**Hand-over after the visit to a stage-engineering contractor**

They refit playhouses and need an overhead, rail-mounted carriage, pushed by hand in both directions, with a single-line scenery hoist hung from it. The lifting point moves between productions. Their own crew installs it, ties it to the house's desk and sets the hook limits on site, from one side. They expect to take 20 a year.

- **Lift:** 500 kg at 1.8 m/s over at least 22 m, with a full raise and lower every 80 s.
- **Reach:** the hook point goes anywhere in 2.1 m across by 0.45 m along the rails. The rope leaves the machine at the same point at every hook height, within 5 mm.
- **Handling:** one person moves it empty with 200 N at most. Parked, it holds against 300 N sideways. The hoist turns at least 90° each way and locks.
- **Building:** M16 bolts hang from level steel. Each side has two rows 260 mm apart, with bolts 1,860 mm apart along the row; the inner rows are 3,050 mm apart. The outer rows take a matching rail for the next bay. At no bolt may the pull on the steel exceed 12 kN, emergency stops included.
- **Room:** 2.1 m from steel to the machine's lowest point, 3.2 m to the raised hook, 2.2 m along the rails. The hoist body stays within 650 x 650 mm in plan. Everything hung weighs under 1,000 kg without load.
- **Supply:** 400 V, three phases and neutral, 25 A.
- **Noise:** 55 dB(A) at 3 m.
- **Safety:** EN 17206. People stand below, so no single failure may drop the load, and the rope breaks at no less than ten times its working pull.
- **Cost:** €28,000 to make.

We are a general machinery shop with machining, sheet, welding and coating. Foundries, forges, moulders, gear cutters, extruders and the usual catalogue suppliers are within reach.

**Design reasoning**

**1. What the rope and the bolts see**

- The load pulls 4,905 N, the hook block 210 N and 26 m of hanging rope about 73 N: 5.19 kN in all. An 8 mm rotation-resistant rope breaking at 52 kN gives 52 / 5.19 = 10.0. A wedge socket would keep only about 80% of that, or 8.0, so the rope ends in a resin-poured socket, which keeps its full strength.
- The worst case is an emergency stop. Two brakes of about 1.5 times the load, closing together, could pull (787 + 800) / 0.1 m = 15.9 kN. With the trolley and bridge at their ends, the steel at the nearest bolt would then carry about 12.2 kN, which is too much.
- So the brakes close in turn: the motor brake over 0.2 s, the safety brake after 0.35 s, with a flywheel on the motor. I estimate a peak of 10 to 13 kN and size the steel for 13.

**2. An upright drum, because the plan is small**

- Motor, drum and safety brake in line measure 1,023 mm. Lying down, they break the 650 mm limit. Standing, they fit a cage 560 x 420 x 1,450 mm.
- The drum has a 200 mm pitch diameter. Forty turns at 9 mm pitch give 40 x (628 + 9) mm = 25.5 m of hook travel and leave nine wraps on the drum.
- The reducer's body and nose stand inside the drum. Below it, they would add about 124 mm of height, over half of what is spare.
- Under the working wraps the wall is 14.5 mm: 13,000 / (9 x 14.5) = 100 MPa in S355.

**3. Keeping the rope on one plumb line**

- The wraps climb 360 mm. A fixed sheave at a 1.5° fleet angle would need 180 / tan 1.5° = 6.9 m, so the sheaves travel with the wraps.
- A belt, 36 to 24 teeth, turns a Tr36 x 6 screw: 1.5 x 6 = 9 mm a drum turn, the rope's pitch.
- The carriage carries the hook load. A ball screw would run back if the belt broke. This screw has a 3.3° lead and locks itself, and a pulse wheel reports the fault.
- If the nut's thread gave way, the carriage would drop with the load. So a safety nut follows 1 mm below the nut's flange, and two pins keep it from turning. Its 20 mm of thread would take 13,000 / 1,037 mm² = 12.5 MPa. The gap closes as the nut wears, and so shows the wear.
- The carriage slides on two 35 mm rods. Its nut floats 1.5 mm each way, so bending rods load the screw sideways only by friction.
- One sheave lies flat and turns the rope back to the centre; one stands and drops it on the swivel axis. Both have a 160 mm pitch diameter, 20 rope diameters. Four rollers at the exit leave 0.5 mm each side.
- The flat sheave's 25 mm axle takes 2 x 13 kN at 16 mm: 416 N m / 1,534 mm³ = 271 MPa, hence 42CrMo4. The other turns on a 20 kN load pin, which sees 13 x 1.41 = 18.4 kN.

**4. Drive, and two separate ways to hold**

- The drum needs 519 N m for the load and about 35 for the screw. Through a 17.5:1 planetary reducer at 95%, the motor gives 554 / 16.6 = 33.3 N m. The 11 kW servo motor is rated 35 N m at 40% duty.
- A worm reducer at about 85% would ask for 37 N m.
- At 2,970 rpm the hook runs at 1.8 m/s.
- The motor brake holds 45 x 17.5 = 787 N m through the reducer. The 800 N m safety brake acts on the drum's own shaft, so it can still hold the load if the reducer fails.
- The drum rocks on a crowned spline below and runs in a 6010 bearing above. Three 40 mm columns hold the decks square against the rope's pull.
- Four cams set the hook limits behind a front hatch. A sprung roller reports slack rope below about 105 N, between the bare rope's pull and the empty hook's.

**5. One beam, two rails, and hands to move it**

- A crab on two beams, each with half the steel, would save no weight and double the welding and the end joints. One 180 x 180 mm H-beam carries 17.2 kN over 3.0 m: 12.9 kN m / 312 cm³ = 41 MPa. Its width gives the wheels 31 mm of flange on each side and leaves room for a brake beside the web.
- The rails are 260 x 90 x 10 mm channels, 2,000 mm long. The bolts sit about 25 mm outside the wheel's track, so the rail's back edge, 50 mm beyond them, presses on the steel. That raises the tension in a bolt by half, to about 16 kN: 16,000 / 157 mm² = 102 MPa in an M16. The outer channels have the same section and face the next bay.
- The trucks have a 1,120 mm wheelbase, so a push at one end does not skew them far. With buffers they leave 500 mm of travel.
- All eight wheels are alike and run on sealed ball bearings. About 600 kg at 2% rolling resistance needs 118 N.
- Two bought toggle clamps park the bridge with 2.5 kN each. A hand screw grips the beam's web between brass faces: 5 N m gives about 1.6 kN, or 470 N of grip at a friction of 0.15.
- The cage hangs on a 40 mm pin and a thrust bearing. Between the eight index holes and a 13.5 mm bore about 642 mm² remain: 16.7 kN / 642 = 26 MPa of direct pull. The drum's side is the heavier and adds bending, so the pin is 42CrMo4. It turns 172° each way and locks every 45°.
- If that pin broke, the cage would fall. An M12 bolt through the bore, drawn up without play, then holds it: 16,700 / 84.3 mm² = 198 MPa, under a third of the bolt's yield point.

**6. Power across three moving joints**

- Mains and control loop from the rail to the truck, run in an enclosed conductor rail behind the beam, and cross the swivel in a loose turn on the roof. The load pin's cable hangs in a loop that covers the carriage's stroke.
- Lowering returns about 8 kW for 14 s. Every 80 s that averages 1.4 kW, so a 2 kW resistor stands in free air behind the drive.
- Motor and drive have no fan, and five side panels carry foam.
- The stop button and the ultimate limits break two channels. Either drops the contactor, the drive's torque and the safety brake.

**7. Made without tools of its own**

The cost aim and 20 machines a year rule out patterns and dies. Even the wheels, 160 a year, are turned.

- Sawn and welded: beam, trucks, cage. Hollow sections keep the cage light.
- Laser-cut: decks, cheeks, panels, hoods. Thin sheet is folded at a radius equal to its thickness.
- Turned: drum, hubs, shafts, sheaves, wheels. The drum's groove is chased on the lathe.
- Milled from 6061: level-wind blocks, with rod sockets and screw bearing bored in one set-up so that they stay parallel.
- Bought: motor, reducer, brakes, lead screw, bearings, load pin, clamps, switchgear, rope and hook.

**8. Assembly and service**

1. Weld and coat the cage, bridge parts and cheeks.
2. Build the winch on its drive plate: reducer, motor, drum with its rope wound on, lower deck, columns, carriage, upper deck, safety brake, belt, slack-rope detector, control box.
3. Lift the winch into the cage from below and bolt it to four lugs and the rear posts. It comes out the same way, once the parts of step 4 that hold or overhang it are off.
4. Add limit switch and flat sheave and reeve the rope. Add drive, resistor and panels, then crosshead, swivel nut and the bolt through the swivel pin.
5. Roll the bridge into the rails and fit the stops and the toggle clamps. Close the trolley round the beam.
6. Fit the conductor rail and hang the hook block from the rope's socket, which is poured in our shop once the rope is reeved.

The limit switch slides out forward. The belt's hood lifts off without disturbing the limit gears.

**9. Check against the brief**

- 500 kg at 1.8 m/s: not shown yet, as the 5% of motor torque spare rests on estimated losses; to be measured. Travel: met, 25.5 m. Duty: about 37% with ramps of 0.6 s, against 40%; the motor's heating, ramps included, has to be worked out.
- Reach: met, 2.39 x 0.50 m. Beyond about 2.3 m across, a hoist turned cornerwise would meet the handle of an open clamp. Rope position: met, 0.5 mm at the exit rollers.
- Push, 118 N, and parking grip: worked out, to be tested. Turning: met, 172° each way, with locks to 135°.
- Pull on the steel at a bolt: about 10.5 kN net at a 13 kN peak, though the bolt itself pulls 16. Should the buyer's 12 kN mean the latter, an open question, the wheels' track must move out under the bolts. Both rest on the brakes' closing times; to be tested on the first machine.
- Height: met, 1.88 m. Raised hook: met, 2.91 m. Rails: met, 2.0 m. Plan: met, 567 x 580 mm with the resistor.
- Mass: about 870 kg, summed from the parts; to be weighed.
- Supply: 33.3 N m at 2,970 rpm is 10.4 kW, or about 21 A at 90% efficiency and a power factor of 0.8; to be tested. The 0.6 s ramp adds about 23 N m, over half of it for the motor's rotor and flywheel, and ends at about 35 A, which has to be checked against the 25 A breaker's curve. Noise: to be tested. Rope factor: met with the load hanging still, 10.0, with nothing spare, both in the free rope and at its poured socket. In the ramp it is 7.7: if the buyer's working pull includes that, which is still to be asked, the rope must be stronger. Limits set from one side: met. Bolt pattern: met, 1,860, 260 and 3,050 mm. House desk: its field bus and stop pair reach the drive; the protocol has to be agreed.
- No single failure: missed as written. Brakes and stop channels are doubled, and the carriage's nut and the swivel pin are backed up, but rope, rope socket, clevis pins, ballast, hook, drum, sheave axles, lead screw, swivel nut and crosshead are single and rely on their margins. That each of these holds with twice the usual margin has to be worked out before release and settled in the assessment. EN 17206: to be assessed.
- Cost: not costed; parts and hours have to be summed against €28,000. Common wheels, one beam, hand clamps and processes without dies or patterns serve it.

Trade-offs I accept, after one point still open:

- The drum leans an estimated 9 minutes of arc at rated load, against 10 that its top bearing takes, but about 23 at a 13 kN peak. Stiffer columns would crowd the reducer's flange, so the bearing must become a self-aligning one.
- At the lower limit the carriage has 22 mm for an overrun that I put at 16.
- Long panels and posts have their edges dressed by hand.

design.py (build123d, millimetres) builds the pieces and their assembly, and ends with product, the parts list, where each made piece names the folder of its shop programs. Its other words: bodies: what moves as one, the first standing still; joins: how the copies of a body hold; joints: a tree, each at 0 in the pose drawn; stops: copies that meet at the end of a range; loops: pins that close a linkage; couples: gears, screws, belts and cables; springs: their two ends; cables: drawn only; order: each copy with the way it comes from, and how far; show: about six seconds of the product at work; stands: false if it is held, hung or bolted down; mounted: what a wall, door or bench holds; carries: the load of its use; yearly: how many are made in a year; spec: the ratings, loads, sizes and flows of such a product; drives: what moves each axis; tools: tool points with their payload. Part 1 of 6:

FILE: design.py
"""Suspended, level-wound theatre point hoist (500 kg, 1.8 m/s) on a hand-pushed trolley and bridge."""

import math

from build123d import *


# Heights (_H) count from the cage's underside; x and y from the swivel axis, on which the rope drops.
BASE = 2300  # cage's underside over the hook as drawn, with rope for the overrun past the upper limit; the stage lies up to 24 m lower
UP, DOWN, RIGHT, LEFT, BACK, FRONT = (0, 0, 1), (0, 0, -1), (1, 0, 0), (-1, 0, 0), (0, 1, 0), (0, -1, 0)
CUT = Mode.SUBTRACT

# Fits and standard sizes
LEAD_IN = 0.5
EDGE_BREAK = 0.3  # on the cut edges that a hand meets
SLIP, LONG_SLIP = 0.04, 0.08  # off the shaft, where it is pushed in by hand; more in a long keyed hub
PRESS, HEAVY_PRESS = 0.04, 0.06  # on the shaft, where it is pressed in; heavy in aluminium
PITCH = {3: 0.5, 4: 0.7, 5: 0.8, 6: 1, 8: 1.25, 10: 1.5, 12: 1.75, 16: 2, 20: 2.5}
TAP_DRILL = {3: 2.5, 4: 3.3, 5: 4.2, 6: 5, 8: 6.8, 10: 8.5, 12: 10.2, 16: 14, 20: 17.5}
CLEAR = {3: 3.4, 4: 4.5, 5: 5.5, 6: 6.6, 8: 9, 10: 11, 12: 13.5, 16: 17.5}
SINK = 2.24  # ISO 10642 head, in diameters
CAP_HEAD = {3: (5.5, 2.5), 4: (7, 3), 5: (8.5, 4), 6: (10, 5), 8: (13, 6), 10: (16, 8), 12: (18, 10), 16: (24, 14)}  # head, key
BUTTON_HEAD = {4: (7.6, 2.5), 5: (9.5, 3), 6: (10.5, 4), 10: (17.5, 6)}  # head, key
HEXAGON = {5: (8, 3.5, 4.7), 6: (10, 4, 5.2), 8: (13, 5.3, 6.8), 10: (16, 6.4, 8.4), 12: (18, 7.5, 10.8), 16: (24, 10, 14.8), 20: (30, 12.5, 18)}  # flats, head, nut
KEY = {6: (6, 3.5, 2.8), 8: (7, 4, 3.3), 10: (8, 5, 3.3), 14: (9, 5.5, 3.8)}  # DIN 6885 by width: height, depth in shaft, in hub
SHAFT_CLIP = {20: (19, 1.3, 1.2, 4, 2.6, 2, 3.6), 25: (23.9, 1.3, 1.2, 4.4, 3, 2, 4.2), 40: (37.5, 1.85, 1.75, 6, 4.4, 2.5, 5.5), 50: (47, 2.15, 2, 6.9, 5.1, 2.5, 6.3)}  # DIN 471: groove, its width, ring, lug, back, hole, gap
BORE_CLIP_D, BORE_CLIP_SLOT, BORE_CLIP_T, BORE_CLIP_RING = 55, 2.15, 2, (6.7, 4.7, 2.5, 7.6)  # DIN 472, 52 x 2
JOURNAL, SEAT, BEARING_W = 25, 52, 20.6  # bearing 3205 of wheels, lead screw and idler
FLOAT_W = 15  # bearing 6205
SHEAVE_SEAT, SHEAVE_BEARING_W, SHIM_RING_D, SHIM_RING_T = 47, 30, 35, 1  # sheave bearing NNF 5005 and its DIN 988 shims
SNAP_GROOVE_D, SNAP_GROOVE_W, SNAP_D, SNAP_T = 45.2, 1.8, 49.8, 1.5  # its snap rings WRE 47
CLINCH = {4: (5.4, 7.9, 2), 6: (8.7, 11, 4)}  # self-clinching nut: hole, body, height
SPRING_PIN = {4: (0.8, 0.75, 0.48), 6: (1.2, 1.3, 0.72)}  # ISO 8752: wall, taper, slot
RIVET_NUT_D, RIVET_NUT_L, RIVET_NUT_THREAD = 9, 13.9, 6.5  # M6
INNER_SHOULDER, OUTER_SHOULDER = 32, 46

# Runway: two pairs of cold-formed channels 260 x 90 x 10 (EN 10162), back to back; their flanges are parallel
MID = 30  # middle of the span
TOE = 1485  # from there to the toes of the running channels
RAIL_L, RAIL_D, RAIL_W, RAIL_T, RAIL_GAP, RAIL_H = 2000, 260, 90, 10, 160, 1623
RAIL_FIXING = 930  # holes for the building's bolts
STOP_LEG, STOP_T, STOP_L, STOP_Y, STOP_BOLT, STOP_PITCH = 80, 12, 100, 915, 50, 50
INLET, INLET_HOLES, INLET_DEEP = (800, 1830), [(-64, 0), (64, 0)], 60  # y and height on the right rail

# Wheels
TREAD_D, WHEEL_FLANGE_D, WHEEL_FLANGE_T, WHEEL_W = 100, 120, 7, 40
WHEEL_GAP, TOE_GAP, WHEEL_SEAT = 3, 12, 14  # from the face that carries the axle: to the wheel, the track's toe, the bearing
AXLE_TIP, LIFT_GAP, SHELF_GAP = 5, 1.5, 2.5  # bolts under the beam and shelves under the rails let the wheels lift this far

# Bridge
TRUCK_L, TRUCK_W, TRUCK_D, TRUCK_T, TRUCK_H = 1264, 80, 120, 3, 1702
TRUCK_WHEEL_Y, TRUCK_AXLE_H = 560, RAIL_H + RAIL_T + TREAD_D / 2
TRUCK_FACE = TOE - TOE_GAP - TRUCK_W
CAP_W, CAP_T = 138, 8
PLUG_Y, PLUG_D, PLUG_TALL, PLUG_HOLE = 395, 40, 24, 25
BUFFER_D, BUFFER_L, BUFFER_STUD, BUFFER_X, BUFFER_H = 40, 25, 10, TOE + 17, 1742
END_W, END_D, END_H, TRUCK_PLATE_T, END_PLATE_T = 200, 250, 1724, 12, 10
END_BOLT_Y, END_BOLT_PITCH = 42, 90
BEAM_W, BEAM_D, BEAM_H, FLANGE_T, WEB_T = 180, 180, 1743, 10, 6
BEAM_L = 2 * (TRUCK_FACE - TRUCK_PLATE_T - END_PLATE_T)
SHELF_L, SHELF_W, SHELF_T = 180, 160, 12
SHELF_H = RAIL_H - SHELF_GAP - SHELF_T
TOGGLE_X = TOE + 42
TOGGLE_HOLES, TOGGLE_FOOT = (100, 52), 5
ARM_PIN, KNEE_PIN, LINK_PIN, HANDLE_PIN = (50, 50), (10, 94), (-40, 62), (50, 122)  # toggle clamp: along it, and from its foot
LINK_OPEN, SPINDLE_AT = 85, 175
SOLE_D, SOLE_T, SOLE_SQUEEZE = 36, 5, 0.5  # rubber bonded to the spindle's steel foot: squeezed by a tenth it presses with 2.5 kN
SOLE_Z = SHELF_H - RAIL_H - SOLE_SQUEEZE + SOLE_T
CLIP_TRUCK_Y, ROOF_CLIP = 260, (206, 20)  # cable clips
CLIP_T, CLIP_SIDE, BEND = 19, 14, 3.2

# Enclosed conductor rail behind the beam, which feeds the trolley
CONDUCTOR_L, CONDUCTOR_W, CONDUCTOR_TALL, CONDUCTOR_WALL, CONDUCTOR_SLOT = 2640, 56, 88, 8, 14
CONDUCTOR_Y, CONDUCTOR_H = 200, 1761
OUTRIGGER_XS, OUTRIGGER_W, OUTRIGGER_T, OUTRIGGER_ROOT = (-1000, 0, 1000), 40, 8, 40
OUTRIGGER_H = BEAM_H + BEAM_D / 2 - FLANGE_T - OUTRIGGER_T
COLLECTOR_L, COLLECTOR_BOX_L, COLLECTOR_LOW, TOW_X, TOW_H = 210, 110, 1640, 75, 1685

CHEEK_W, CHEEK_T, CHEEK_LOW, CHEEK_TOP, LOBE_W, LOBE_H = 306, 12, 1528, 1788, 136, 1478
CHEEK_Y = BEAM_W / 2 + TOE_GAP
CHEEK_OUT = CHEEK_Y + CHEEK_T
TROLLEY_WHEEL_X, TROLLEY_AXLE_H = 88, BEAM_H - BEAM_D / 2 + FLANGE_T + TREAD_D / 2
AXLE_SHANK, AXLE_STUD = 22, 41
COVER_W, COVER_D, COVER_T, COVER_Y, COVER_TOP, COVER_END, COVER_SCREW_X = 322, 122, 2, 160, 66, 90, 110
TIE, TIE_X, TIE_H, TIE_BUFFER_Y = 40, 130, 1605, 55
BRAKE_H, BOSS_D, BOSS_L, BOSS_SPIGOT, BOSS_THREAD = 1760, 34, 62, 24, 28
PAD_D, PAD_T, PAD_PIN, SPINDLE_L, SPINDLE_THREAD, KNOB_THREAD, KNOB_PIN, KNOB_PIN_L = 30, 12, 10, 188, 60, 28, 4, 24
ANVIL_GAP, ANVIL_STUD, ANVIL_THREAD = 2.2, 24, 36  # the anvil is set to clear the web with the wheels' flanges hard over
CROSSHEAD_D, CROSSHEAD_H, CROSSHEAD_T, TRUNNION_D, TRUNNION_L = 100, 1532, 62, 40, 30
TRUNNION_CAP_D, TRUNNION_CAP_L, TRUNNION_CAP_SINK = 62, 42, 13

# Swivel
PIN_D, PIN_FLANGE_D, PIN_FLANGE_T, PIN_BOLTS, PIN_THREAD, PIN_PITCH = 40, 88, 12, 64, 36, 1.5
SWIVEL_BUSH_D, SWIVEL_BUSH_L = 44, 20
THRUST_D, THRUST_T, THRUST_BALL, THRUST_SINK = 68, 19, 11.112, 3  # bearing 51208
THRUST_H = CROSSHEAD_H + CROSSHEAD_T / 2 - THRUST_SINK
SWIVEL_NUT_D, SWIVEL_NUT_T, SWIVEL_NUT_H, CROSS_PIN = 60, 30, THRUST_H + THRUST_T, 6
CASTLE_SLOTS, CASTLE_W, CASTLE_DEEP = 6, 7, 9
CROSS_PIN_H = SWIVEL_NUT_H + SWIVEL_NUT_T - CASTLE_DEEP / 2
CROSS_PIN_L, CATCH_BOLT_L = 22, 200  # the bolt runs through the swivel pin and catches the cage if that breaks; the cross pin ends short of it
NECK_D, NECK_T = 85, 15
PEG_D, PEG_Y, PEG_L, PEG_SCREW_L, PEG_SCREW_IN = 12, 88, 44, 50, 17
INDEX_STEPS, INDEX_D, INDEX_DEEP, DOG_D, DOG_L, LOCK_STUD = 8, 8.7, 5.5, 8.5, 5, 40  # the knob's dog locks the swivel every 45 degrees

# Cage
CAGE_W, CAGE_D, CAGE_H, ROOF_T = 560, 420, 1450, 8
ROOF_H = CAGE_H - ROOF_T
POST_W, POST_D, POST_T, RAIL_TALL, TUBE_T = 60, 40, 4, 50, 3
SIDE_W, SIDE_TALL, SIDE_T = 25, 40, 2
OPEN_X, OPEN_Y = CAGE_W / 2 - POST_W, CAGE_D / 2 - POST_D
POST = (OPEN_X + POST_W / 2, OPEN_Y + POST_D / 2)
SIDE_HS = (SIDE_TALL / 2, 389, 1079, ROOF_H - SIDE_TALL / 2)
ROOF_BEAM_X = 75
LUG, LUG_T, LUG_L, HANGER = 60, 8, 34, (237, 136)
PANEL_T, PANEL_W, PANEL_LIP, PANEL_GAP, PANEL_SCREW_Y, PANEL_SCREW_IN = 1.5, 384, 16, 1, 183, 40
BAYS = [(low + SIDE_TALL / 2 + PANEL_GAP, high - SIDE_TALL / 2 - PANEL_GAP) for low, high in zip(SIDE_HS, SIDE_HS[1:])]
LINING_T, LINING_W, LINING_SHORT, LINING_LONG = 10, 330, 290, 540

# Drum and rope
ROPE_D, ROPE_LEAD, ROPE_H, WRAPS = 8, 9, 920, 47
TURNS_IN, TURNS_OUT = 2, 38
DRUM_X, DRUM_PCD, DRUM_D, DRUM_END_D, DRUM_BORE, DRUM_H, DRUM_L = 125, 200, 198, 191, 163, 460, 540
GROOVE_R, GROOVE_FROM, GROOVE_TO = 4.25, 34, 492
CREST_BREAK, CREST_ANGLE = 0.25, 110  # the chamfers at the groove's mouth: their depth, and the angle between them
RUN_OUT = (DRUM_D - DRUM_END_D) / 2  # the barrel's ends are bevelled, so the groove leaves no feather edge
FIRST_WRAP = ROPE_H - WRAPS * ROPE_LEAD - DRUM_H
REGISTER_D, REGISTER_L, RIM_T, RIM_SCREWS = 173, 42, 28, 6
HUB_D, HUB_L, DISC_T, SHAFT_D, HUB_KEY = 80, 96, 16, 50, 80
LOW_HUB_H, LOW_HUB_L, TOP_HUB_H = 594, 50, DRUM_H + DRUM_L - REGISTER_L + RIM_T
LOW_SEAT_D, LOW_SEAT_L, BELL_D, BELL_BORE = 171, 98, 136, 116  # the lower hub is a bell over the reducer's nose
BELL_L = LOW_HUB_H + DISC_T - DRUM_H - LOW_SEAT_L
SPLINES, SPLINE_ROOT, SPLINE_D, SPLINE_W = 8, 46, 54, 9  # ISO 14
CROWN, SPLINE_PLAY = 0.2, 0.3  # crowned teeth and end play let the drum rock on the reducer
REDUCER_TIP_H = LOW_HUB_H + LOW_HUB_L + SPLINE_PLAY
END_WASHER_D, END_WASHER_T = 68, 8
COLLAR_D, COLLAR_T, BRAKE_SHAFT, BRAKE_KEY, PULLEY_KEY = 58, 6, 45, 63, 40
TOP_BEARING_D, TOP_BEARING_W = 80, 16  # bearing 6010
HOUSING_D, HOUSING_L, HOUSING_FLANGE_D, HOUSING_FLANGE_T, HOUSING_SPIGOT, HOUSING_BOLTS = 100, 22, 142, 10, 95, 118
CLAMP_W, CLAMP_L, CLAMP_T, CLAMP_TOE, CLAMP_SCREW, CLAMP_HEEL, CLAMP_RELIEF = 24, 32, 14, 9.5, 20, 6, 1
CLAMP_ANGLES = (20, 50, 80)

# Drive
PLATE_H, PLATE_T, PLATE_W, PLATE_D = 430, 12, 228, 250
MOTOR_SQ, MOTOR_L, MOTOR_FLANGE_T, MOTOR_BOLTS, MOTOR_SPIGOT, MOTOR_SHAFT, MOTOR_SHAFT_L = 180, 233, 18, 200, 114.3, 35, 65  # 180 servo flange
TAIL_D, TAIL_H, TAIL_END = 24, PLATE_H - MOTOR_L, 20
RATIO, REDUCER_D, REDUCER_L, REDUCER_NOSE_D, REDUCER_FLANGE_D, REDUCER_FLANGE_T = 17.5, 160, 96, 110, 224, 16
HOLD_BRAKE_D, HOLD_BRAKE_L, HOLD_BRAKE_BOLTS = 136, 55, 120
ENCODER_D, ENCODER_L, ENCODER_BOLTS, ENCODER_HUB, ENCODER_COLLAR = 58, 30, 72, 36, 8
FLYWHEEL_D, FLYWHEEL_L, FLYWHEEL_CUP, FLYWHEEL_WEB, FLYWHEEL_KEY, FLYWHEEL_RECESS = 136, 50, 64, 18, 14, 4
TAIL_L = HOLD_BRAKE_L + ENCODER_L + ENCODER_COLLAR + 1
COWL_D, COWL_L, COWL_T, COWL_FLANGE_D, COWL_BOLTS, COWL_R, COWL_OUTLET = 150, 120, 1.5, 180, 168, 4, 55
GROMMET_HOLE = 25
BRAKE_D, BRAKE_L, BRAKE_BOLTS = 250, 76, 228
COLUMN, COLUMN_D, COLUMN_SPIGOT, SPIGOT_L, PEDESTAL_D = (75, 107), 40, 18, 4, 25
COLUMN_FOOT_D, COLUMN_FOOT_L = 36, 66  # slimmer beside the reducer's flange and the rope clamps
KEEPER_D, KEEPER_BORE, KEEPER_H, KEEPER_PLAY = 50, COLUMN_D + 1, 516, 1.4
KEEPER_CLIP_H = KEEPER_H - SHAFT_CLIP[COLUMN_D][2]
SHROUD_T, SHROUD_SIDE, SHROUD_SLOT, SHROUD_SLOT_L, SHROUD_SLOT_PITCH, SHROUD_SCREW_X = 2, 90, 6, 90, 25, 50

# Decks
DECK_W, DECK_FRONT, EAR_Y, EAR_W = 500, 128, 160, 45
LOW_DECK_H, LOW_DECK_T, WALL_Y, WALL_TOP, WALL_BOLT_H = 322, 8, 168, 425, 398
LOW_TOP = LOW_DECK_H + LOW_DECK_T
TOP_DECK_H, TOP_DECK_T = 1012, 12
DECK_TOP = TOP_DECK_H + TOP_DECK_T
DUCT, DUCT_SIZE, DUCT_LANE = (-194, 135), (44, 26), 13  # cable way through both decks
FAIRLEAD_W, FAIRLEAD_T, FAIRLEAD_BORE, FAIRLEAD_BOLTS, FAIRLEAD_ZS, FAIRLEAD_PLAY = 64, 38, 24, 51, (13, 30), 0.5  # low, for the carriage's overrun past the lower limit
GUIDE_D, GUIDE_W, GUIDE_PIN, GUIDE_PIN_L, GUIDE_SLOT = 24, 15, 8, 60, 15.2  # yoke roller NATR 8
GUIDE_OFF = (GUIDE_D + ROPE_D) / 2 + FAIRLEAD_PLAY
GUIDE_ROOM = GUIDE_D / 2 + 1
LOW_SLOT_DEEP, TOP_SLOT_DEEP = FAIRLEAD_ZS[0] + GUIDE_ROOM, FAIRLEAD_T - FAIRLEAD_ZS[1] + GUIDE_ROOM
SHIM_W, SHIM_T = 26, OPEN_Y - WALL_Y

# Level wind
BELT_CENTRES, SCREW_Y = 274, 55
SCREW = (DRUM_X - math.sqrt(BELT_CENTRES**2 - SCREW_Y**2), SCREW_Y)
SCREW_D, SCREW_LEAD, SCREW_END, LOCKNUT_T = 36, 6, 20, 7  # Tr36 x 6: its 3.3 degree lead locks itself, so the belt holds no load
NUT_D, NUT_L, NUT_FLANGE_T, NUT_BOLTS = 47, 60, 15.6, 65
SAFETY_NUT_W, SAFETY_NUT_D, SAFETY_NUT_L, SAFETY_NUT_TOP = 46, 60, 20, -NUT_FLANGE_T - 1  # takes the carriage if the nut's thread gives way; it passes between the flange screws' heads
NUT_FLOAT, NUT_PEG_D, NUT_PEG_L = 1.5, 8, 16  # the carriage rests on the nut's flange, which slides sideways on two ISO 7379 screws
ROD_D, ROD_LEFT, ROD_RIGHT, ROD_WALL = 35, (-219, 54), (-44, -77), 15.5
RODS = (ROD_LEFT, ROD_RIGHT)
BLOCK_T, SOCKET_FLOOR, DOWEL_D, DOWEL_L = 36, 3, 6, 30
BLOCK_OUTLINE = [(-250, 21), (-195, 21), (-110, -110), (-14, -110), (-14, -45), (-100, 98), (-250, 98)]
BLOCK_SCREWS, BLOCK_DOWELS = [(-235, 83), (-170, 8), (-92, -88), (-48, -28)], [(-190, 32), (-86, -40)]
FOOT_H, HEAD_TOP = LOW_DECK_H - BLOCK_T, DECK_TOP + BLOCK_T
SCREW_LOW, SCREW_HIGH = LOW_DECK_H - 4, HEAD_TOP - BEARING_W
RETAINER_D, RETAINER_T, RETAINER_BOLTS = 84, 4, 68
CARRIAGE_H, CARRIAGE_TOP, CARRIAGE_RIGHT, CARRIAGE_GAP = 738, 904, -12, 32
BACK_LEFT, BACK_T, FRONT_LEFT, FRONT_T = -251, 76, -215, 96
STEP_X, STEP_Y, STEP_H, STEP_R = -135, -44, 870, 12
STAYS, STAY_D, STAY_SPIGOT, STAY_SPIGOT_L = [(-181, 868), (-181, 778), (-26, 752)], 26, 16, 6  # x, h
BUSH_D, BUSH_L, BUSH_FLANGE, BUSH_FLANGE_T, BUSH_BOLTS, BUSH_PLAY = 52, 70, 64, 10, 67, 0.2
LONG_BUSH_L = 135
SHEAVE_PCD, SHEAVE_D, SHEAVE_W, SHEAVE_HUB_D, SHEAVE_HUB_W, FLANK = 160, 174, 18, 70, 21.5, 20
DROP_X, DROP_H = -SHEAVE_PCD / 2, ROPE_H - SHEAVE_PCD / 2
RETURN = (-186, -SHEAVE_PCD / 2)
RETURN_SHANK, RETURN_TOP = 50, ROPE_H + SHEAVE_BEARING_W / 2 + AXLE_TIP
LOAD_PIN_L, LOAD_PIN_BOLTS, LOAD_PIN_FLANGE_T = 150, 44, 6
PIN_COVER_D, PIN_COVER_T, PIN_COVER_BOLTS, PIN_COVER_SCREWS = 54, 2, 42, 6
GUARD_T, GUARD_W, GUARD_GAP, GUARD_SCREW_Y, HAT_T, HAT_BRIM = 3, 22, 1.6, 28, 2, 21
HAT_X = DROP_X + SHEAVE_D / 2 + GUARD_GAP + HAT_T

# Belt, limit gears and hood
BELT_PITCH, BELT_W, BELT_TEETH, DRUM_TEETH, SCREW_TEETH = 8, 30, 100, 36, 24  # HTD 800-8M-30
BELT_BACK, BELT_LAND = 1.554, 0.686
PULLEY_H, PULLEY_L, PULLEY_HUB = 1093, 48, 10
BELT_H, GEAR_H = PULLEY_H + (PULLEY_L + PULLEY_HUB) / 2, PULLEY_H + PULLEY_L
SHAFT_KEYS = [(SHAFT_D, 14, HUB_KEY, -HUB_L / 2), (BRAKE_SHAFT, 14, BRAKE_KEY, (DECK_TOP + PULLEY_H) / 2 - TOP_HUB_H), (JOURNAL, 8, PULLEY_KEY, GEAR_H - 12 - TOP_HUB_H)]
IDLER_ALONG, IDLER_OUT, IDLER_THROW = 195, 35, 5  # from the drum's axis; the throw takes the belt's way from 797 to 803
IDLER_D, IDLER_W = 66, 36
PULSE_D, PULSE_ROOT, PULSE_T, PULSE_LOBES, PULSE_LOBE_W = 74, 52, 3, 6, 16
SCREW_KEY_H = GEAR_H + PULSE_T - 0.5 - PULLEY_KEY / 2
MODULE, GEAR_TEETH, PINION_TEETH, GEAR_W, BACKLASH = 1, 40, 20, 10, 0.1
LIMIT_X = DRUM_X - MODULE * (GEAR_TEETH + PINION_TEETH) / 2
HOOD_H, HOOD_T, HOOD_LEFT, HOOD_RIGHT, HOOD_FRONT, HOOD_BACK, HOOD_SEAM = 1157, 3, -220, 185, -74, 100, -8
HOOD_TOP = HOOD_H + HOOD_T
TRAY_H, TRAY_T, TRAY_GAP, TRAY_HOLE = DECK_TOP + BRAKE_L, 2, 1, 56
HOOD_POSTS, BRAKE_POSTS = [(-204, 80), (-130, -45), (-28, -56)], [(30, -56), (30, 56), (-75, 76)]  # the latter from the drum's axis
PINION_SHAFT, PINION_BOSS_D, PINION_SPIGOT, PINION_FLANGE_D, PINION_FLANGE_T, PINION_BOLTS = 10, 28, 20, 80, 8, 56
PILOT_D, PILOT_BORE = 12, 13  # the pinion's housing is pushed against the drum shaft's tip, which sets the gears' centres; under load the tip leans away in the bore
COUPLING_H, COUPLING_D, COUPLING_HUB, COUPLING_DISC, TONGUE_W, TONGUE_T = 1190, 25, 10, 8, 6, 3
LIMIT_H, LIMIT_SIZE, LIMIT_BOLTS, LIMIT_BASE, LIMIT_HATCH = 1238, (130, 100, 148), (90, 70), 50, (92, 80)
BRACKET_T, BRACKET_X, BRACKET_W, BRACKET_FOOT, BRACKET_SCREWS = 4, 17, 110, 32, [(39, -40), (39, 40)]

# Slack-rope detector
SLACK_H, SLACK_ARM, ROLLER_D = 246, 20, 30
SLACK_PIVOT = (-140, -(ROLLER_D + ROPE_D) / 2)
SHOULDER_D, SHOULDER_L = 10, 50  # ISO 7379
YOKE_X, YOKE_W, YOKE_T, YOKE_FRONT, YOKE_BACK, YOKE_DEPTH = -60, 48, 3, -57, 7, 54
YOKE_PITCH, YOKE_SCREW_Y, YOKE_POINT = 24, -44, 30
SPRING_X, SPRING_D, SPRING_WIRE, SPRING_COILS, SPRING_POCKET, SPRING_FREE = -68, 15, 1.4, 10, 14, 70
SPRING_L = SLACK_PIVOT[1] - SLACK_ARM / 2 + SPRING_POCKET - YOKE_FRONT
SENSOR_AT = (-68, -24.5)  # over the arm, which slides clear of its face when the rope is slack
SENSOR_D, SENSOR_L, SENSOR_PLUG, SENSOR_GAP, SENSOR_WAY = 12, 55, 18, 2, 20
SENSOR_H = SLACK_H + SLACK_ARM / 2 + SENSOR_GAP

# Electrics. In the box: u along y and v upward from its middle, w from its floor
BOX_AT, BOX_W, BOX_TALL, BOX_DEEP, BOX_T, BOX_LIP, BOX_SEAM = (-250, 1, 162), 240, 220, 84, 2, 20, 0.2
BOX_HANGERS = [(u, w) for u in (-104, 104) for w in (20, 60)]
LID_SCREWS = (BOX_W + BOX_LIP, BOX_TALL - 50)
BREAKER_AT, CONTACTOR_AT, SUPPLY_AT, BOARD_AT = (-35, 28), (-88, 28), (-30, -68), (48, 40)
BREAKER_HOLES, CONTACTOR_HOLES, SUPPLY_HOLES = [(0, -48), (0, 48)], [(0, -44), (0, 44)], [(-76, 0), (76, 0)]
GEAR_SCREWS = [(u + du, v + dv) for (u, v), holes in ((BREAKER_AT, BREAKER_HOLES), (CONTACTOR_AT, CONTACTOR_HOLES), (SUPPLY_AT, SUPPLY_HOLES)) for du, dv in holes]
FOOT_T = 3  # the screw feet of switchgear, drive and resistor
EARTH_AT, EARTH_T, EARTH_L, EARTH_LIFT = (62, -96), 1.7, 15, 2.4
LID_STUD, FLOOR_STUD = (85, -88), (72, -30)  # the ends of the lid's earth lead
BOND = (-215, -10)  # x and y of the lower deck's earth screw
BOARD_SIZE, BOARD_HOLES, BOARD_T, BOARD_LIFT = (100, 110), (90, 100), 1.6, 10
TERMINALS = {"limits": (38, 27), "brake": (24, 36), "slack": (24, -10), "drive": (38, -21), "torque": (24, 10), "supply": (8, -46), "stop": (23, -46), "contactor": (-40, 30)}
BIG_GLANDS = [(-10, 50), (-48, 50)]  # v, w
SMALL_GLANDS = [(76, 36), (76, 62), (50, 62), (24, 62), (50, 36)]
VENT_AT, VENT_D, VENT_L, VENT_THREAD = (88, -56), 42, 34, 32  # on the lid, beside the power supply
STOP_BUTTON = (76, 42)  # u and w on the underside
DRIVE_X, DRIVE_H, DRIVE_SIZE, DRIVE_HOLES = 105, 730, (190, 400, 68), (150, 424)
# Mains, motor, encoder, board, control, absolute encoder, load pin, screw sensor, resistor, torque off
DRIVE_PLUGS = [(-55, -1, 27), (10, -1, 27), (35, -1, 18), (-14, -1, 16), (50, 1, 18), (20, 1, 16), (-20, 1, 16), (-60, 1, 16), (58, -1, 18), (-32, -1, 16)]
DRIVE_PLUG_W, DRIVE_PLUG_L = 54, 30
DRIVE_PANEL_W, DRIVE_PANEL_T, DRIVE_PANEL_LOW, DRIVE_PANEL_LIP, DRIVE_PANEL_PITCH, DRIVE_LIP_Y = 200, 3, 380, 76, 140, 147
RESISTOR_H, RESISTOR_SIZE, RESISTOR_HOLES, RESISTOR_GAP, RESISTOR_WAY_H = 720, (185, 490, 120), (70, 510), 40, 440  # in free air behind the drive panel
P_CLIP_W, P_CLIP_T, P_CLIP_TOP, P_CLIP_REACH = 10, 1.2, 2.6, 8  # reach: from the screw to the cable's skin
POST_CLIP_Y, POST_CLIP_H = 184, 1060  # on the right rear post
DECK_CLIP, CARRIAGE_CLIP, LOOP_H = (-155, 125), (-161, 785), 560  # the ends of the load pin's hanging loop (x, y and x, h) and its bottom

# Hook block
HOOK_D, HOOK_R, HOOK_BOWL, HOOK_DROP = 22, 30, 80, 32
BALLAST_D, BALLAST_L, BALLAST_NECK_D, BALLAST_NECK_L = 100, 410, 50, 45
EYE_T, EYE_IN, EYE_BREAK_L = 17, 22, 36
EYE_W = math.sqrt(BALLAST_NECK_D**2 - EYE_T**2)
SOCKET_L, JAW_W, JAW_GAP, JAW_DEEP = 80, 37, 18, EYE_IN + 0.5
CLEVIS_D, CLEVIS_L, CLEVIS_HOLE, SPLIT_PIN = 16, 45, 39, 4  # ISO 2341 B
HOOK_H = HOOK_BOWL + HOOK_R + HOOK_D / 2 - BASE  # the hook's underside is at z = 0
LOW_EYE_H = HOOK_H + HOOK_DROP + JAW_DEEP
TOP_EYE_H = LOW_EYE_H + BALLAST_L - 2 * EYE_IN


# Places and features


def place(x, y, h, way=UP, along=None):
    """A piece's place: its z points that way, its x along."""
    return Location(Plane((x, y, BASE + h), x_dir=along or (BACK if way[0] else RIGHT), z_dir=way))


def side(origin, way, along=None):
    """A face of a piece, looking that way."""
    return Plane(origin, x_dir=along or (BACK if way[0] else RIGHT), z_dir=way)


def level(z, way=UP):
    return side((0, 0, z), way)


def polar(r, angle, centre=(0, 0)):
    return centre[0] + r * math.cos(math.radians(angle)), centre[1] + r * math.sin(math.radians(angle))


def bolt_circle(d, count, start=45, centre=(0, 0)):
    return [polar(d / 2, start + 360 * k / count, centre) for k in range(count)]


def grid(dx, dy, centre=(0, 0)):
    return [(centre[0] + i * dx / 2, centre[1] + j * dy / 2) for i in (-1, 1) for j in (-1, 1)]


def rod(d, z0, z1, *spots, mode=Mode.ADD):
    """Round metal along z."""
    with Locations(*[(x, y, (z0 + z1) / 2) for x, y in spots or [(0, 0)]]):
        Cylinder(d / 2, abs(z1 - z0), mode=mode)


def bore(d, z0, z1, *spots):
    rod(d, z0, z1, *spots, mode=CUT)


def cross_rod(d, origin, way, length, mode=Mode.ADD):
    with Locations(Plane(origin, z_dir=way)):
        Cylinder(d / 2, length, align=(Align.CENTER, Align.CENTER, Align.MIN), mode=mode)


def slab(x0, x1, y0, y1, z0, z1, mode=Mode.ADD):
    with Locations(((x0 + x1) / 2, (y0 + y1) / 2, (z0 + z1) / 2)):
        Box(abs(x1 - x0), abs(y1 - y0), abs(z1 - z0), mode=mode)


def turned(*points, mode=Mode.ADD):
    """A half section of (diameter, z), revolved about z."""
    revolve(Face(Wire.make_polygon([(d / 2, 0, z) for d, z in points])), Axis.Z, mode=mode)


def groove(d, outside, z0, width):
    turned((d, z0), (outside + 1, z0), (outside + 1, z0 + width), (d, z0 + width), mode=CUT)


def clip_groove(d, z):
    groove(SHAFT_CLIP[d][0], d, z, SHAFT_CLIP[d][1])


def ease(piece, size, *rims):
    """Chamfers the round edges given as (diameter, z)."""
    circles = piece.edges().filter_by(GeomType.CIRCLE)
    chamfer([e for e in circles if any(abs(e.radius - d / 2) < 1e-4 and abs(e.arc_center.Z - z) < 1e-4 for d, z in rims)], size)


def edges_broken(blank, t):
    """A flat or folded sheet whose base lies on z = 0, with its outline chamfered on both faces."""
    with BuildPart() as sheet:
        add(blank)
        outline = []
        for z in (0, t):
            skin = [sheet.faces().filter_by(Plane.XY).filter_by_position(Axis.Z, z - 0.01, z + 0.01).sort_by(SortBy.AREA)[-1]]
            for face in skin:
                for edge in face.outer_wire().edges():
                    beyond = next(other for other in sheet.faces() if other != face and edge in other.edges())
                    if face.normal_at(edge @ 0.5).get_angle(beyond.normal_at(edge @ 0.5)) > 1:
                        outline.append(edge)
                    elif beyond not in skin:
                        skin.append(beyond)
        chamfer(outline, EDGE_BREAK)
    return sheet.part


def hexagon(flats, z0, z1, mode=Mode.ADD):
    corners = [(*polar(flats / math.sqrt(3), 60 * k), z0) for k in range(6)]
    extrude(Face(Wire.make_polygon(corners)), z1 - z0, dir=UP, mode=mode)


def sunk(mouth, into, *points):
    """A round hollow of (diameter, depth), from a point on the surface."""
    hollow = Solid.revolve(Face(Wire.make_polygon([(d / 2, 0, z) for d, z in ((0, 0), *points)])), 360, Axis.Z)
    add(Plane(mouth, z_dir=into) * hollow, mode=CUT)


def drilled(d, depth, mouth, into):
    """A blind hole that ends in the drill's point."""
    sunk(mouth, into, (d, 0), (d, depth), (0, depth + 0.3 * d))


def tapped(m, depth, mouth, into):
    """A blind thread, drilled three pitches deeper."""
    core, deep = TAP_DRILL[m], depth + 3 * PITCH[m]
    sunk(mouth, into, (m, 0), (m, depth), (core, depth), (core, deep), (0, deep + 0.3 * core))


def countersunk(m, depth, mouth, into):
    sunk(mouth, into, (SINK * m, 0), (CLEAR[m], (SINK * m - CLEAR[m]) / 2), (CLEAR[m], depth), (0, depth))


def key_seat(d, width, length, z):
    """A DIN 6885 seat on the +x side of a shaft, its middle at z."""
    with BuildSketch(Plane((d / 2 - KEY[width][1], 0, z), x_dir=UP, z_dir=RIGHT), mode=Mode.PRIVATE) as seat:
        SlotOverall(length, width)
    extrude(seat.sketch, width, mode=CUT)


def keyway(d, width, z0, z1):
    slab(0, d / 2 + KEY[width][2], -width / 2, width / 2, z0, z1, CUT)


def spline_outline(root, tip, width):
    inner, outer = [math.sqrt(d**2 - width**2) / 2 for d in (root, tip)]
    return [polar(y, 360 * k / SPLINES + 90, polar(x, 360 * k / SPLINES)) for k in range(SPLINES)
            for x, y in ((inner, -width / 2), (outer, -width / 2), (outer, width / 2), (inner, width / 2))]


def key_place(d, width, z):
    return Location(Plane((d / 2 - KEY[width][1], 0, z), x_dir=UP, z_dir=RIGHT))


def flange(start, end, height, t, r, on=Plane.XY, down=False):
    """Folds a flange square to the sheet that lies on a plane. The bend begins at the edge from start to end, with the sheet on its left.
    Returns the flange's own plane: x along the edge, y from the end of the bend."""
    a, b = Vector(*start), Vector(*end)
    along, length, leg = (b - a).normalized(), (b - a).length, height - r - t
    out, sign = Vector(along.Y, -along.X), -1 if down else 1
    axis = Axis(a + Vector(0, 0, -r if down else t + r), along * -sign)
    edge = Face(Wire.make_polygon([a, b, b + Vector(0, 0, t), a + Vector(0, 0, t)]))
    straight = Solid.extrude(edge, out * leg).rotate(axis, 90)
    add([on * Solid.revolve(edge, 90, axis), on * straight])
    origin = a + (out * r - Vector(0, 0, r) if down else (out + Vector(0, 0, 1)) * (r + t))
    return Plane(on.location * Plane(origin, x_dir=along * -1, z_dir=out * -sign).location * Pos(-length, 0, 0))


def box_tube(w, d, t, z0, z1):
    """Cold-formed hollow section along z."""
    with BuildSketch(level(z0), mode=Mode.PRIVATE) as section:
        RectangleRounded(w, d, 2 * t)
        RectangleRounded(w - 2 * t, d - 2 * t, t, mode=CUT)
    extrude(section.sketch, z1 - z0)


def tube(d, inside, length):
    with BuildPart() as piece:
        rod(d, 0, length)
        bore(inside, 0, length)
    return piece.part


def spur_teeth(teeth, z0, z1):
    """Involute teeth of 20 degrees, one of them on +x."""
    pitch_r = MODULE * teeth / 2
    base, root, tip = pitch_r * math.cos(math.radians(20)), pitch_r - 1.25 * MODULE, pitch_r + MODULE
    unwound = lambda r: math.degrees(math.tan(math.acos(base / r)) - math.acos(base / r))
    half = lambda r: math.degrees((math.pi * MODULE / 2 - BACKLASH) / (2 * pitch_r)) + unwound(pitch_r) - unwound(max(r, base))
    radii = [max(base, root) + (tip - max(base, root)) * k / 4 for k in range(5)]
    spot = lambda r, angle: (*polar(r, angle), z0)
    edges = []
    for middle in [360 * k / teeth for k in range(teeth)]:
        for hand in (-1, 1):
            edges.append(Edge.make_spline([Vector(spot(r, middle + hand * half(r))) for r in radii]))
            if root < base:
                edges.append(Edge.make_line(spot(root, middle + hand * half(base)), spot(base, middle + hand * half(base))))
        edges.append(Edge.make_three_point_arc(spot(tip, middle - half(tip)), spot(tip, middle), spot(tip, middle + half(tip))))
        edges.append(Edge.make_three_point_arc(spot(root, middle + half(root)), spot(root, middle + 180 / teeth), spot(root, middle + 360 / teeth - half(root))))
    extrude(Face(Wire(edges)), z1 - z0, dir=UP)


def bearing_journal(piece, z):
    """The end of an axle: a 3205 against a shoulder at z, and its circlip."""
    tip = z + BEARING_W + AXLE_TIP
    rod(JOURNAL, z, tip)
    clip_groove(JOURNAL, z + BEARING_W)
    ease(piece, 1, (JOURNAL, tip))


def bearing_seat(piece, z, mouth):
    """The bore of a wheel: a 3205 against a shoulder at z, and its circlip."""
    bore(SEAT, z, mouth)
    bore(BORE_CLIP_D, z + BEARING_W, z + BEARING_W + BORE_CLIP_SLOT)
    ease(piece, LEAD_IN, (SEAT, mouth))


# Where the rope leaves the drum's front, on the tangent to the return sheave
ROPE_SPAN = math.hypot(DRUM_X - RETURN[0], RETURN[1])
LEAVE = math.degrees(math.atan2(-RETURN[1], DRUM_X - RETURN[0]) - math.acos((SHEAVE_PCD - DRUM_PCD) / 2 / ROPE_SPAN))
DRUM = (DRUM_X, 0)
COLUMNS = [(DRUM_X + i * COLUMN[0], j * COLUMN[1]) for i, j in ((1, -1), (1, 1), (-1, 1), (-1, -1))]  # the rope passes over the last
BOX_POSTS = [(BOX_AT[0] + w, BOX_AT[1] + u) for u, w in BOX_HANGERS]
HANGERS = grid(2 * HANGER[0], 2 * HANGER[1])
HOUSING_SCREWS = bolt_circle(HOUSING_BOLTS, 4, centre=DRUM)  # sunk in the upper deck, under the safety brake
BELT_ANGLE = math.degrees(math.atan2(SCREW[1], SCREW[0] - DRUM_X))
BELT_R1, BELT_R2 = [n * BELT_PITCH / (2 * math.pi) for n in (DRUM_TEETH, SCREW_TEETH)]
IDLER = polar(IDLER_OUT, BELT_ANGLE + 90, polar(IDLER_ALONG, BELT_ANGLE, DRUM))
IDLER_SCREW = (IDLER[0] + IDLER_THROW, IDLER[1])
HOOD_SCREWS = [*HOOD_POSTS, *[(DRUM_X + x, y) for x, y in BRAKE_POSTS]]
RESISTOR_SCREWS = grid(*RESISTOR_HOLES, (DRIVE_X, RESISTOR_H))
PIN_COVER_HOLES = bolt_circle(PIN_COVER_BOLTS, PIN_COVER_SCREWS, 30)
BROACH = spline_outline(SPLINE_ROOT - 1, SPLINE_D + 1, SPLINE_W)
GUIDE_AXES = [side((*polar(hand * GUIDE_OFF, 90 - angle), z), (*polar(1, angle), 0), UP) for z, angle in zip(FAIRLEAD_ZS, (0, 90)) for hand in (-1, 1)]
PINION_SCREWS = bolt_circle(PINION_BOLTS, 2, 90, (LIMIT_X, 0))
YOKE_SCREWS = [(YOKE_X + i * YOKE_PITCH / 2, YOKE_SCREW_Y) for i in (-1, 1)]
DRIVE_PANEL_XS = [DRIVE_X + i * DRIVE_PANEL_PITCH / 2 for i in (-1, 1)]
RIM_SCREW_Z = TOP_HUB_H - RIM_T / 2 - DRUM_H


def panel_screw_heights(bay):
    low, high = bay[0] + PANEL_SCREW_IN, bay[1] - PANEL_SCREW_IN
    return [low, (low + high) / 2, high] if bay == BAYS[1] else [low, high]


def on_skin(d, angle, z):
    """A place on a round piece's skin: z looks outward, y along its axis."""
    return Plane((*polar(d / 2, angle), z), x_dir=(*polar(1, angle + 90), 0), z_dir=(*polar(1, angle), 0))


CLAMP_SEATS = [on_skin(DRUM_END_D, -angle, FIRST_WRAP + ROPE_LEAD * angle / 360 - CLAMP_SCREW + ROPE_D / 2) for angle in CLAMP_ANGLES]
INDEX_SEATS = [on_skin(PIN_D, 360 * k / INDEX_STEPS, CROSSHEAD_H - ROOF_H) for k in range(INDEX_STEPS)]
RIM_SEATS = [on_skin(DRUM_END_D, 15 + 360 * k / RIM_SCREWS, RIM_SCREW_Z) for k in range(RIM_SCREWS)]


# Runway and bridge


def channel(rail):
    """Along z; the radii of its two bends, which the wheels do not reach, are left off"""
    slab(-RAIL_D / 2, RAIL_D / 2, 0, RAIL_W, -RAIL_L / 2, RAIL_L / 2)
    slab(RAIL_T - RAIL_D / 2, RAIL_D / 2 - RAIL_T, RAIL_T, RAIL_W, -RAIL_L / 2, RAIL_L / 2, CUT)
    chamfer([edge for edge in rail.edges() if not edge.is_interior], EDGE_BREAK)
    for z in (-RAIL_FIXING, RAIL_FIXING):
        cross_rod(CLEAR[16], (RAIL_D / 2, (RAIL_W + RAIL_T) / 2, z), LEFT, RAIL_T, CUT)
    chamfer(rail.edges().filter_by(GeomType.CIRCLE), EDGE_BREAK)


def make_outer_channel():
    with BuildPart() as rail:
        channel(rail)
    return rail.part


def make_running_channel():
    with BuildPart() as rail:
        channel(rail)
        for x, z in grid(STOP_PITCH, 2 * (STOP_Y + STOP_BOLT), (BUFFER_H - RAIL_H - RAIL_D / 2, 0)):
            cross_rod(CLEAR[12], (x, 0, z), BACK, RAIL_T, CUT)
        for y, _ in INLET_HOLES:
            cross_rod(6, (INLET[1] - RAIL_H - RAIL_D / 2, 0, y - INLET[0]), BACK, RAIL_T, CUT)
    return rail.part


def make_rail_stop():
    with BuildPart() as stop:
        slab(0, STOP_LEG, 0, STOP_LEG, -STOP_L / 2, STOP_L / 2)
        slab(STOP_T, STOP_LEG, STOP_T, STOP_LEG, -STOP_L / 2, STOP_L / 2, CUT)
        for z in (-STOP_PITCH / 2, STOP_PITCH / 2):
            cross_rod(CLEAR[12], (0, STOP_BOLT, z), RIGHT, STOP_T, CUT)
    return stop.part


def make_beam_flange():
    with BuildPart() as flat:
        Box(BEAM_W, FLANGE_T, BEAM_L)
    return flat.part


def make_beam_web():
    with BuildPart() as flat:
        Box(WEB_T, BEAM_D - 2 * FLANGE_T, BEAM_L)
    return flat.part


def make_outrigger():
    """Welded under the beam's top flange; the conductor rail hangs from it at z = 0."""
    with BuildPart() as flat:
        slab(-OUTRIGGER_W / 2, OUTRIGGER_W / 2, -OUTRIGGER_T / 2, OUTRIGGER_T / 2, OUTRIGGER_ROOT - CONDUCTOR_Y, OUTRIGGER_W / 2)
        cross_rod(CLEAR[8], (0, -OUTRIGGER_T / 2, 0), BACK, OUTRIGGER_T, CUT)
    return flat.part


def end_plate(t, hole):
    with BuildPart() as plate:
        with BuildSketch():
            RectangleRounded(END_W, END_D, 4)
        extrude(amount=t)
        bore(hole, 0, t, *grid(2 * END_BOLT_Y, END_BOLT_PITCH, (0, BEAM_H - END_H)))
    return plate.part


def make_beam_end_plate():
    return end_plate(END_PLATE_T, CLEAR[12])


def make_truck_plate():
    return end_plate(TRUCK_PLATE_T, 12)


def make_truck_tube():
    with BuildPart() as truck:
        box_tube(TRUCK_W, TRUCK_D, TRUCK_T, -TRUCK_L / 2, TRUCK_L / 2)
        for hand in (-1, 1):
            cross_rod(JOURNAL, (-TRUCK_W / 2, TRUCK_AXLE_H - TRUCK_H, hand * TRUCK_WHEEL_Y), RIGHT, TRUCK_W, CUT)
            cross_rod(CLEAR[16], (TRUCK_W / 2, BEAM_H - END_BOLT_PITCH / 2 - TRUCK_H, hand * END_BOLT_Y), LEFT, TRUCK_T, CUT)  # vents, and room for the bolts' tips
        cross_rod(RIVET_NUT_D, (0, TRUCK_D / 2, CLIP_TRUCK_Y), FRONT, TRUCK_T, CUT)
        cross_rod(PLUG_HOLE, (0, TRUCK_D / 2, PLUG_Y), FRONT, TRUCK_T, CUT)  # to wax the inside after welding
    return truck.part


def make_truck_cap():
    with BuildPart() as cap:
        with BuildSketch():
            RectangleRounded(CAP_W, TRUCK_D, 2 * TRUCK_T, align=(Align.MIN, Align.CENTER))
        extrude(amount=CAP_T)
        bore(8, 0, CAP_T, (BUFFER_X - TRUCK_FACE, BUFFER_H - TRUCK_H))
    return cap.part


def make_truck_axle():
    tail = -TRUCK_W - 6  # stands out for a fillet weld
    with BuildPart() as axle:
        rod(JOURNAL - 0.2, tail, 0)
        rod(INNER_SHOULDER, 0, WHEEL_SEAT)
        bearing_journal(axle, WHEEL_SEAT)
        ease(axle, 1, (JOURNAL - 0.2, tail))
    return axle.part


def make_clamp_shelf():
    with BuildPart() as shelf:
        with BuildSketch() as flat:
            Rectangle(SHELF_L, SHELF_W, align=(Align.MIN, Align.CENTER))
            fillet(flat.vertices().group_by(Axis.X)[-1], 12)
        extrude(amount=SHELF_T)
        bore(8, 0, SHELF_T, *grid(TOGGLE_HOLES[1], TOGGLE_HOLES[0], (TOGGLE_X - TRUCK_FACE, 0)))
    return shelf.part


def make_track_wheel():
    with BuildPart() as wheel:
        rod(WHEEL_FLANGE_D, 0, WHEEL_FLANGE_T)
        rod(TREAD_D, WHEEL_FLANGE_T, WHEEL_W)
        bore(OUTER_SHOULDER, 0, WHEEL_W)
        bearing_seat(wheel, WHEEL_SEAT - WHEEL_GAP, WHEEL_W)
        ease(wheel, 2, (TREAD_D, WHEEL_W), (WHEEL_FLANGE_D, WHEEL_FLANGE_T))
        ease(wheel, 1, (WHEEL_FLANGE_D, 0))
    return wheel.part


# Trolley and swivel


def cheek_blank():
    """The origin is on the crosshead's axis."""
    low, top, lobe = [h - CROSSHEAD_H for h in (CHEEK_LOW, CHEEK_TOP, LOBE_H)]
    with BuildPart() as cheek:
        with BuildSketch() as flat:
            with BuildLine():
                Polyline((LOBE_W / 2, low), (CHEEK_W / 2, low), (CHEEK_W / 2, top), (-CHEEK_W / 2, top), (-CHEEK_W / 2, low), (-LOBE_W / 2, low))
                ThreePointArc((-LOBE_W / 2, low), (0, lobe), (LOBE_W / 2, low))
            make_face()
            fillet(flat.vertices(), 6)
        extrude(amount=CHEEK_T)
        bore(TRUNNION_D, 0, CHEEK_T)
        bore(BOSS_SPIGOT, 0, CHEEK_T, (0, BRAKE_H - CROSSHEAD_H))
        for hand in (-1, 1):
            bore(AXLE_SHANK, 0, CHEEK_T, (hand * TROLLEY_WHEEL_X, TROLLEY_AXLE_H - CROSSHEAD_H))
            countersunk(12, CHEEK_T, (hand * TIE_X, TIE_H - CROSSHEAD_H, CHEEK_T), DOWN)
            tapped(5, 12, (hand * COVER_SCREW_X, top, CHEEK_T / 2), FRONT)
    return cheek.part


def make_trolley_cheek():
    return edges_broken(cheek_blank(), CHEEK_T)


def make_brake_boss():
    with BuildPart() as boss:
        rod(BOSS_SPIGOT - 0.3, -CHEEK_T + 2, 0)
        rod(BOSS_D, 0, BOSS_L)
        bore(CLEAR[16], -CHEEK_T, BOSS_L - BOSS_THREAD)
        bore(16, 0, BOSS_L)
        ease(boss, 1, (BOSS_D, BOSS_L), (BOSS_SPIGOT - 0.3, -CHEEK_T + 2))
    return boss.part


def make_trolley_axle():
    with BuildPart() as axle:
        rod(20, -AXLE_STUD, 0)
        rod(AXLE_SHANK + PRESS, -9, 0)
        groove(16.4, 20, -14, 5)
        rod(INNER_SHOULDER, 0, WHEEL_SEAT)
        bearing_journal(axle, WHEEL_SEAT)
        ease(axle, 1.5, (20, -AXLE_STUD))
        ease(axle, LEAD_IN, (AXLE_SHANK + PRESS, -9))
    return axle.part


def trolley_cover(hole, h, *xs):
    """Its face lies on z = 0, with holes at that height; its top edge lies on y = 0."""
    t = r = COVER_T
    x = COVER_W / 2 - r - t
    with BuildPart() as cover:
        slab(-x, x, -COVER_D, -r - 2 * t, 0, t)
        slab(t - x, x - t, -COVER_D, -r - t, 0, t)  # the corners between the bends are relieved
        flange((x - t, -r - t), (t - x, -r - t), COVER_TOP, t, r)
        flange((x, -COVER_D), (x, -r - 2 * t), COVER_END, t, r)
        flange((-x, -r - 2 * t), (-x, -COVER_D), COVER_END, t, r)
        bore(hole, 0, t, *[(at, h - CHEEK_TOP - t) for at in xs])
        for hand in (-1, 1):
            cross_rod(CLEAR[5], (hand * COVER_SCREW_X, 0, COVER_Y - CHEEK_Y - CHEEK_T / 2), FRONT, t, CUT)
    return cover.part


def front_cover_blank():
    return trolley_cover(22, BRAKE_H, 0)


def make_front_cover():
    return edges_broken(front_cover_blank(), COVER_T)


def rear_cover_blank():
    return trolley_cover(CLINCH[6][0], TOW_H, -TOW_X, TOW_X)


def make_rear_cover():
    return edges_broken(rear_cover_blank(), COVER_T)


def make_tie_bar():
    with BuildPart() as bar:
        Box(TIE, TIE, 2 * CHEEK_Y)
        for hand in (-1, 1):
            tapped(12, 28, (0, 0, hand * CHEEK_Y), (0, 0, -hand))
            tapped(8, 14, (TIE / 2, 0, hand * TIE_BUFFER_Y), LEFT)
        tapped(12, 22, (0, TIE / 2, 0), FRONT)
    return bar.part


def make_brake_spindle():
    with BuildPart() as spindle:
        rod(PAD_PIN + PRESS, 2 - PAD_T, 0)
        rod(16, 0, SPINDLE_L)
        ease(spindle, 1.5, (16, 0), (16, SPINDLE_L))
        ease(spindle, LEAD_IN, (PAD_PIN + PRESS, 2 - PAD_T))
        cross_rod(KNOB_PIN, (-16, 0, SPINDLE_L - KNOB_THREAD / 2), RIGHT, 32, CUT)
    return spindle.part

def make_brake_pad():
    with BuildPart() as pad:
        rod(PAD_D, 0, PAD_T)
        bore(PAD_PIN, 0, PAD_T)
        ease(pad, LEAD_IN, (PAD_D, 0), (PAD_D, PAD_T), (PAD_PIN, PAD_T))
    return pad.part


def make_brake_anvil():
    """z = 0 is the boss's face. Once the pad touches the web, another turn of the knob draws the trolley over on its wheels' float, and the anvil bears."""
    reach, head = CHEEK_Y - BOSS_L - WEB_T / 2 - ANVIL_GAP, ANVIL_THREAD - ANVIL_STUD + 5
    with BuildPart() as anvil:
        rod(16, -ANVIL_STUD, head)
        groove(13, 16, head - 5, 5)
        rod(PAD_D, head, reach)
        ease(anvil, 1.5, (16, -ANVIL_STUD), (PAD_D, reach))
        cross_rod(CLEAR[6], (0, -PAD_D, (head + reach) / 2), BACK, 2 * PAD_D, CUT)  # for a tommy bar
    return anvil.part


def make_crosshead():
    """The trunnions lie along z; the swivel pin passes along y."""
    half, end = CROSSHEAD_T / 2, CHEEK_Y + TRUNNION_L
    with BuildPart() as head:
        rod(CROSSHEAD_D, -CHEEK_Y, CHEEK_Y)
        rod(TRUNNION_D - SLIP, -end, end)
        ease(head, 1, *[(d, hand * z) for d, z in ((TRUNNION_D - SLIP, end), (CROSSHEAD_D, CHEEK_Y)) for hand in (-1, 1)])
        for hand in (-1, 1):
            slab(-CROSSHEAD_D, CROSSHEAD_D, hand * half, hand * CROSSHEAD_D, -end, end, CUT)
            tapped(12, 28, (0, 0, hand * end), (0, 0, -hand))
        sunk((0, half, 0), FRONT, (THRUST_D + 1, 0), (THRUST_D + 1, THRUST_SINK), (SWIVEL_BUSH_D + 2 * LEAD_IN, THRUST_SINK),
             (SWIVEL_BUSH_D, THRUST_SINK + LEAD_IN), (SWIVEL_BUSH_D, CROSSHEAD_T), (0, CROSSHEAD_T))
        cross_rod(12, (0, 0, 0), RIGHT, CROSSHEAD_D, CUT)
        tapped(PEG_D, PEG_SCREW_IN + 3, (0, -half, PEG_Y), BACK)
    return head.part


def make_trunnion_cap():
    with BuildPart() as cap:
        rod(TRUNNION_CAP_D, 0, TRUNNION_CAP_L)
        bore(TRUNNION_D + 0.2, 0, TRUNNION_L - CHEEK_T + 1)
        bore(CLEAR[12], 0, TRUNNION_CAP_L)
        bore(20, TRUNNION_CAP_L - TRUNNION_CAP_SINK, TRUNNION_CAP_L)
        ease(cap, 3, (TRUNNION_CAP_D, TRUNNION_CAP_L))
        ease(cap, LEAD_IN, (TRUNNION_CAP_D, 0), (TRUNNION_D + 0.2, 0))
    return cap.part
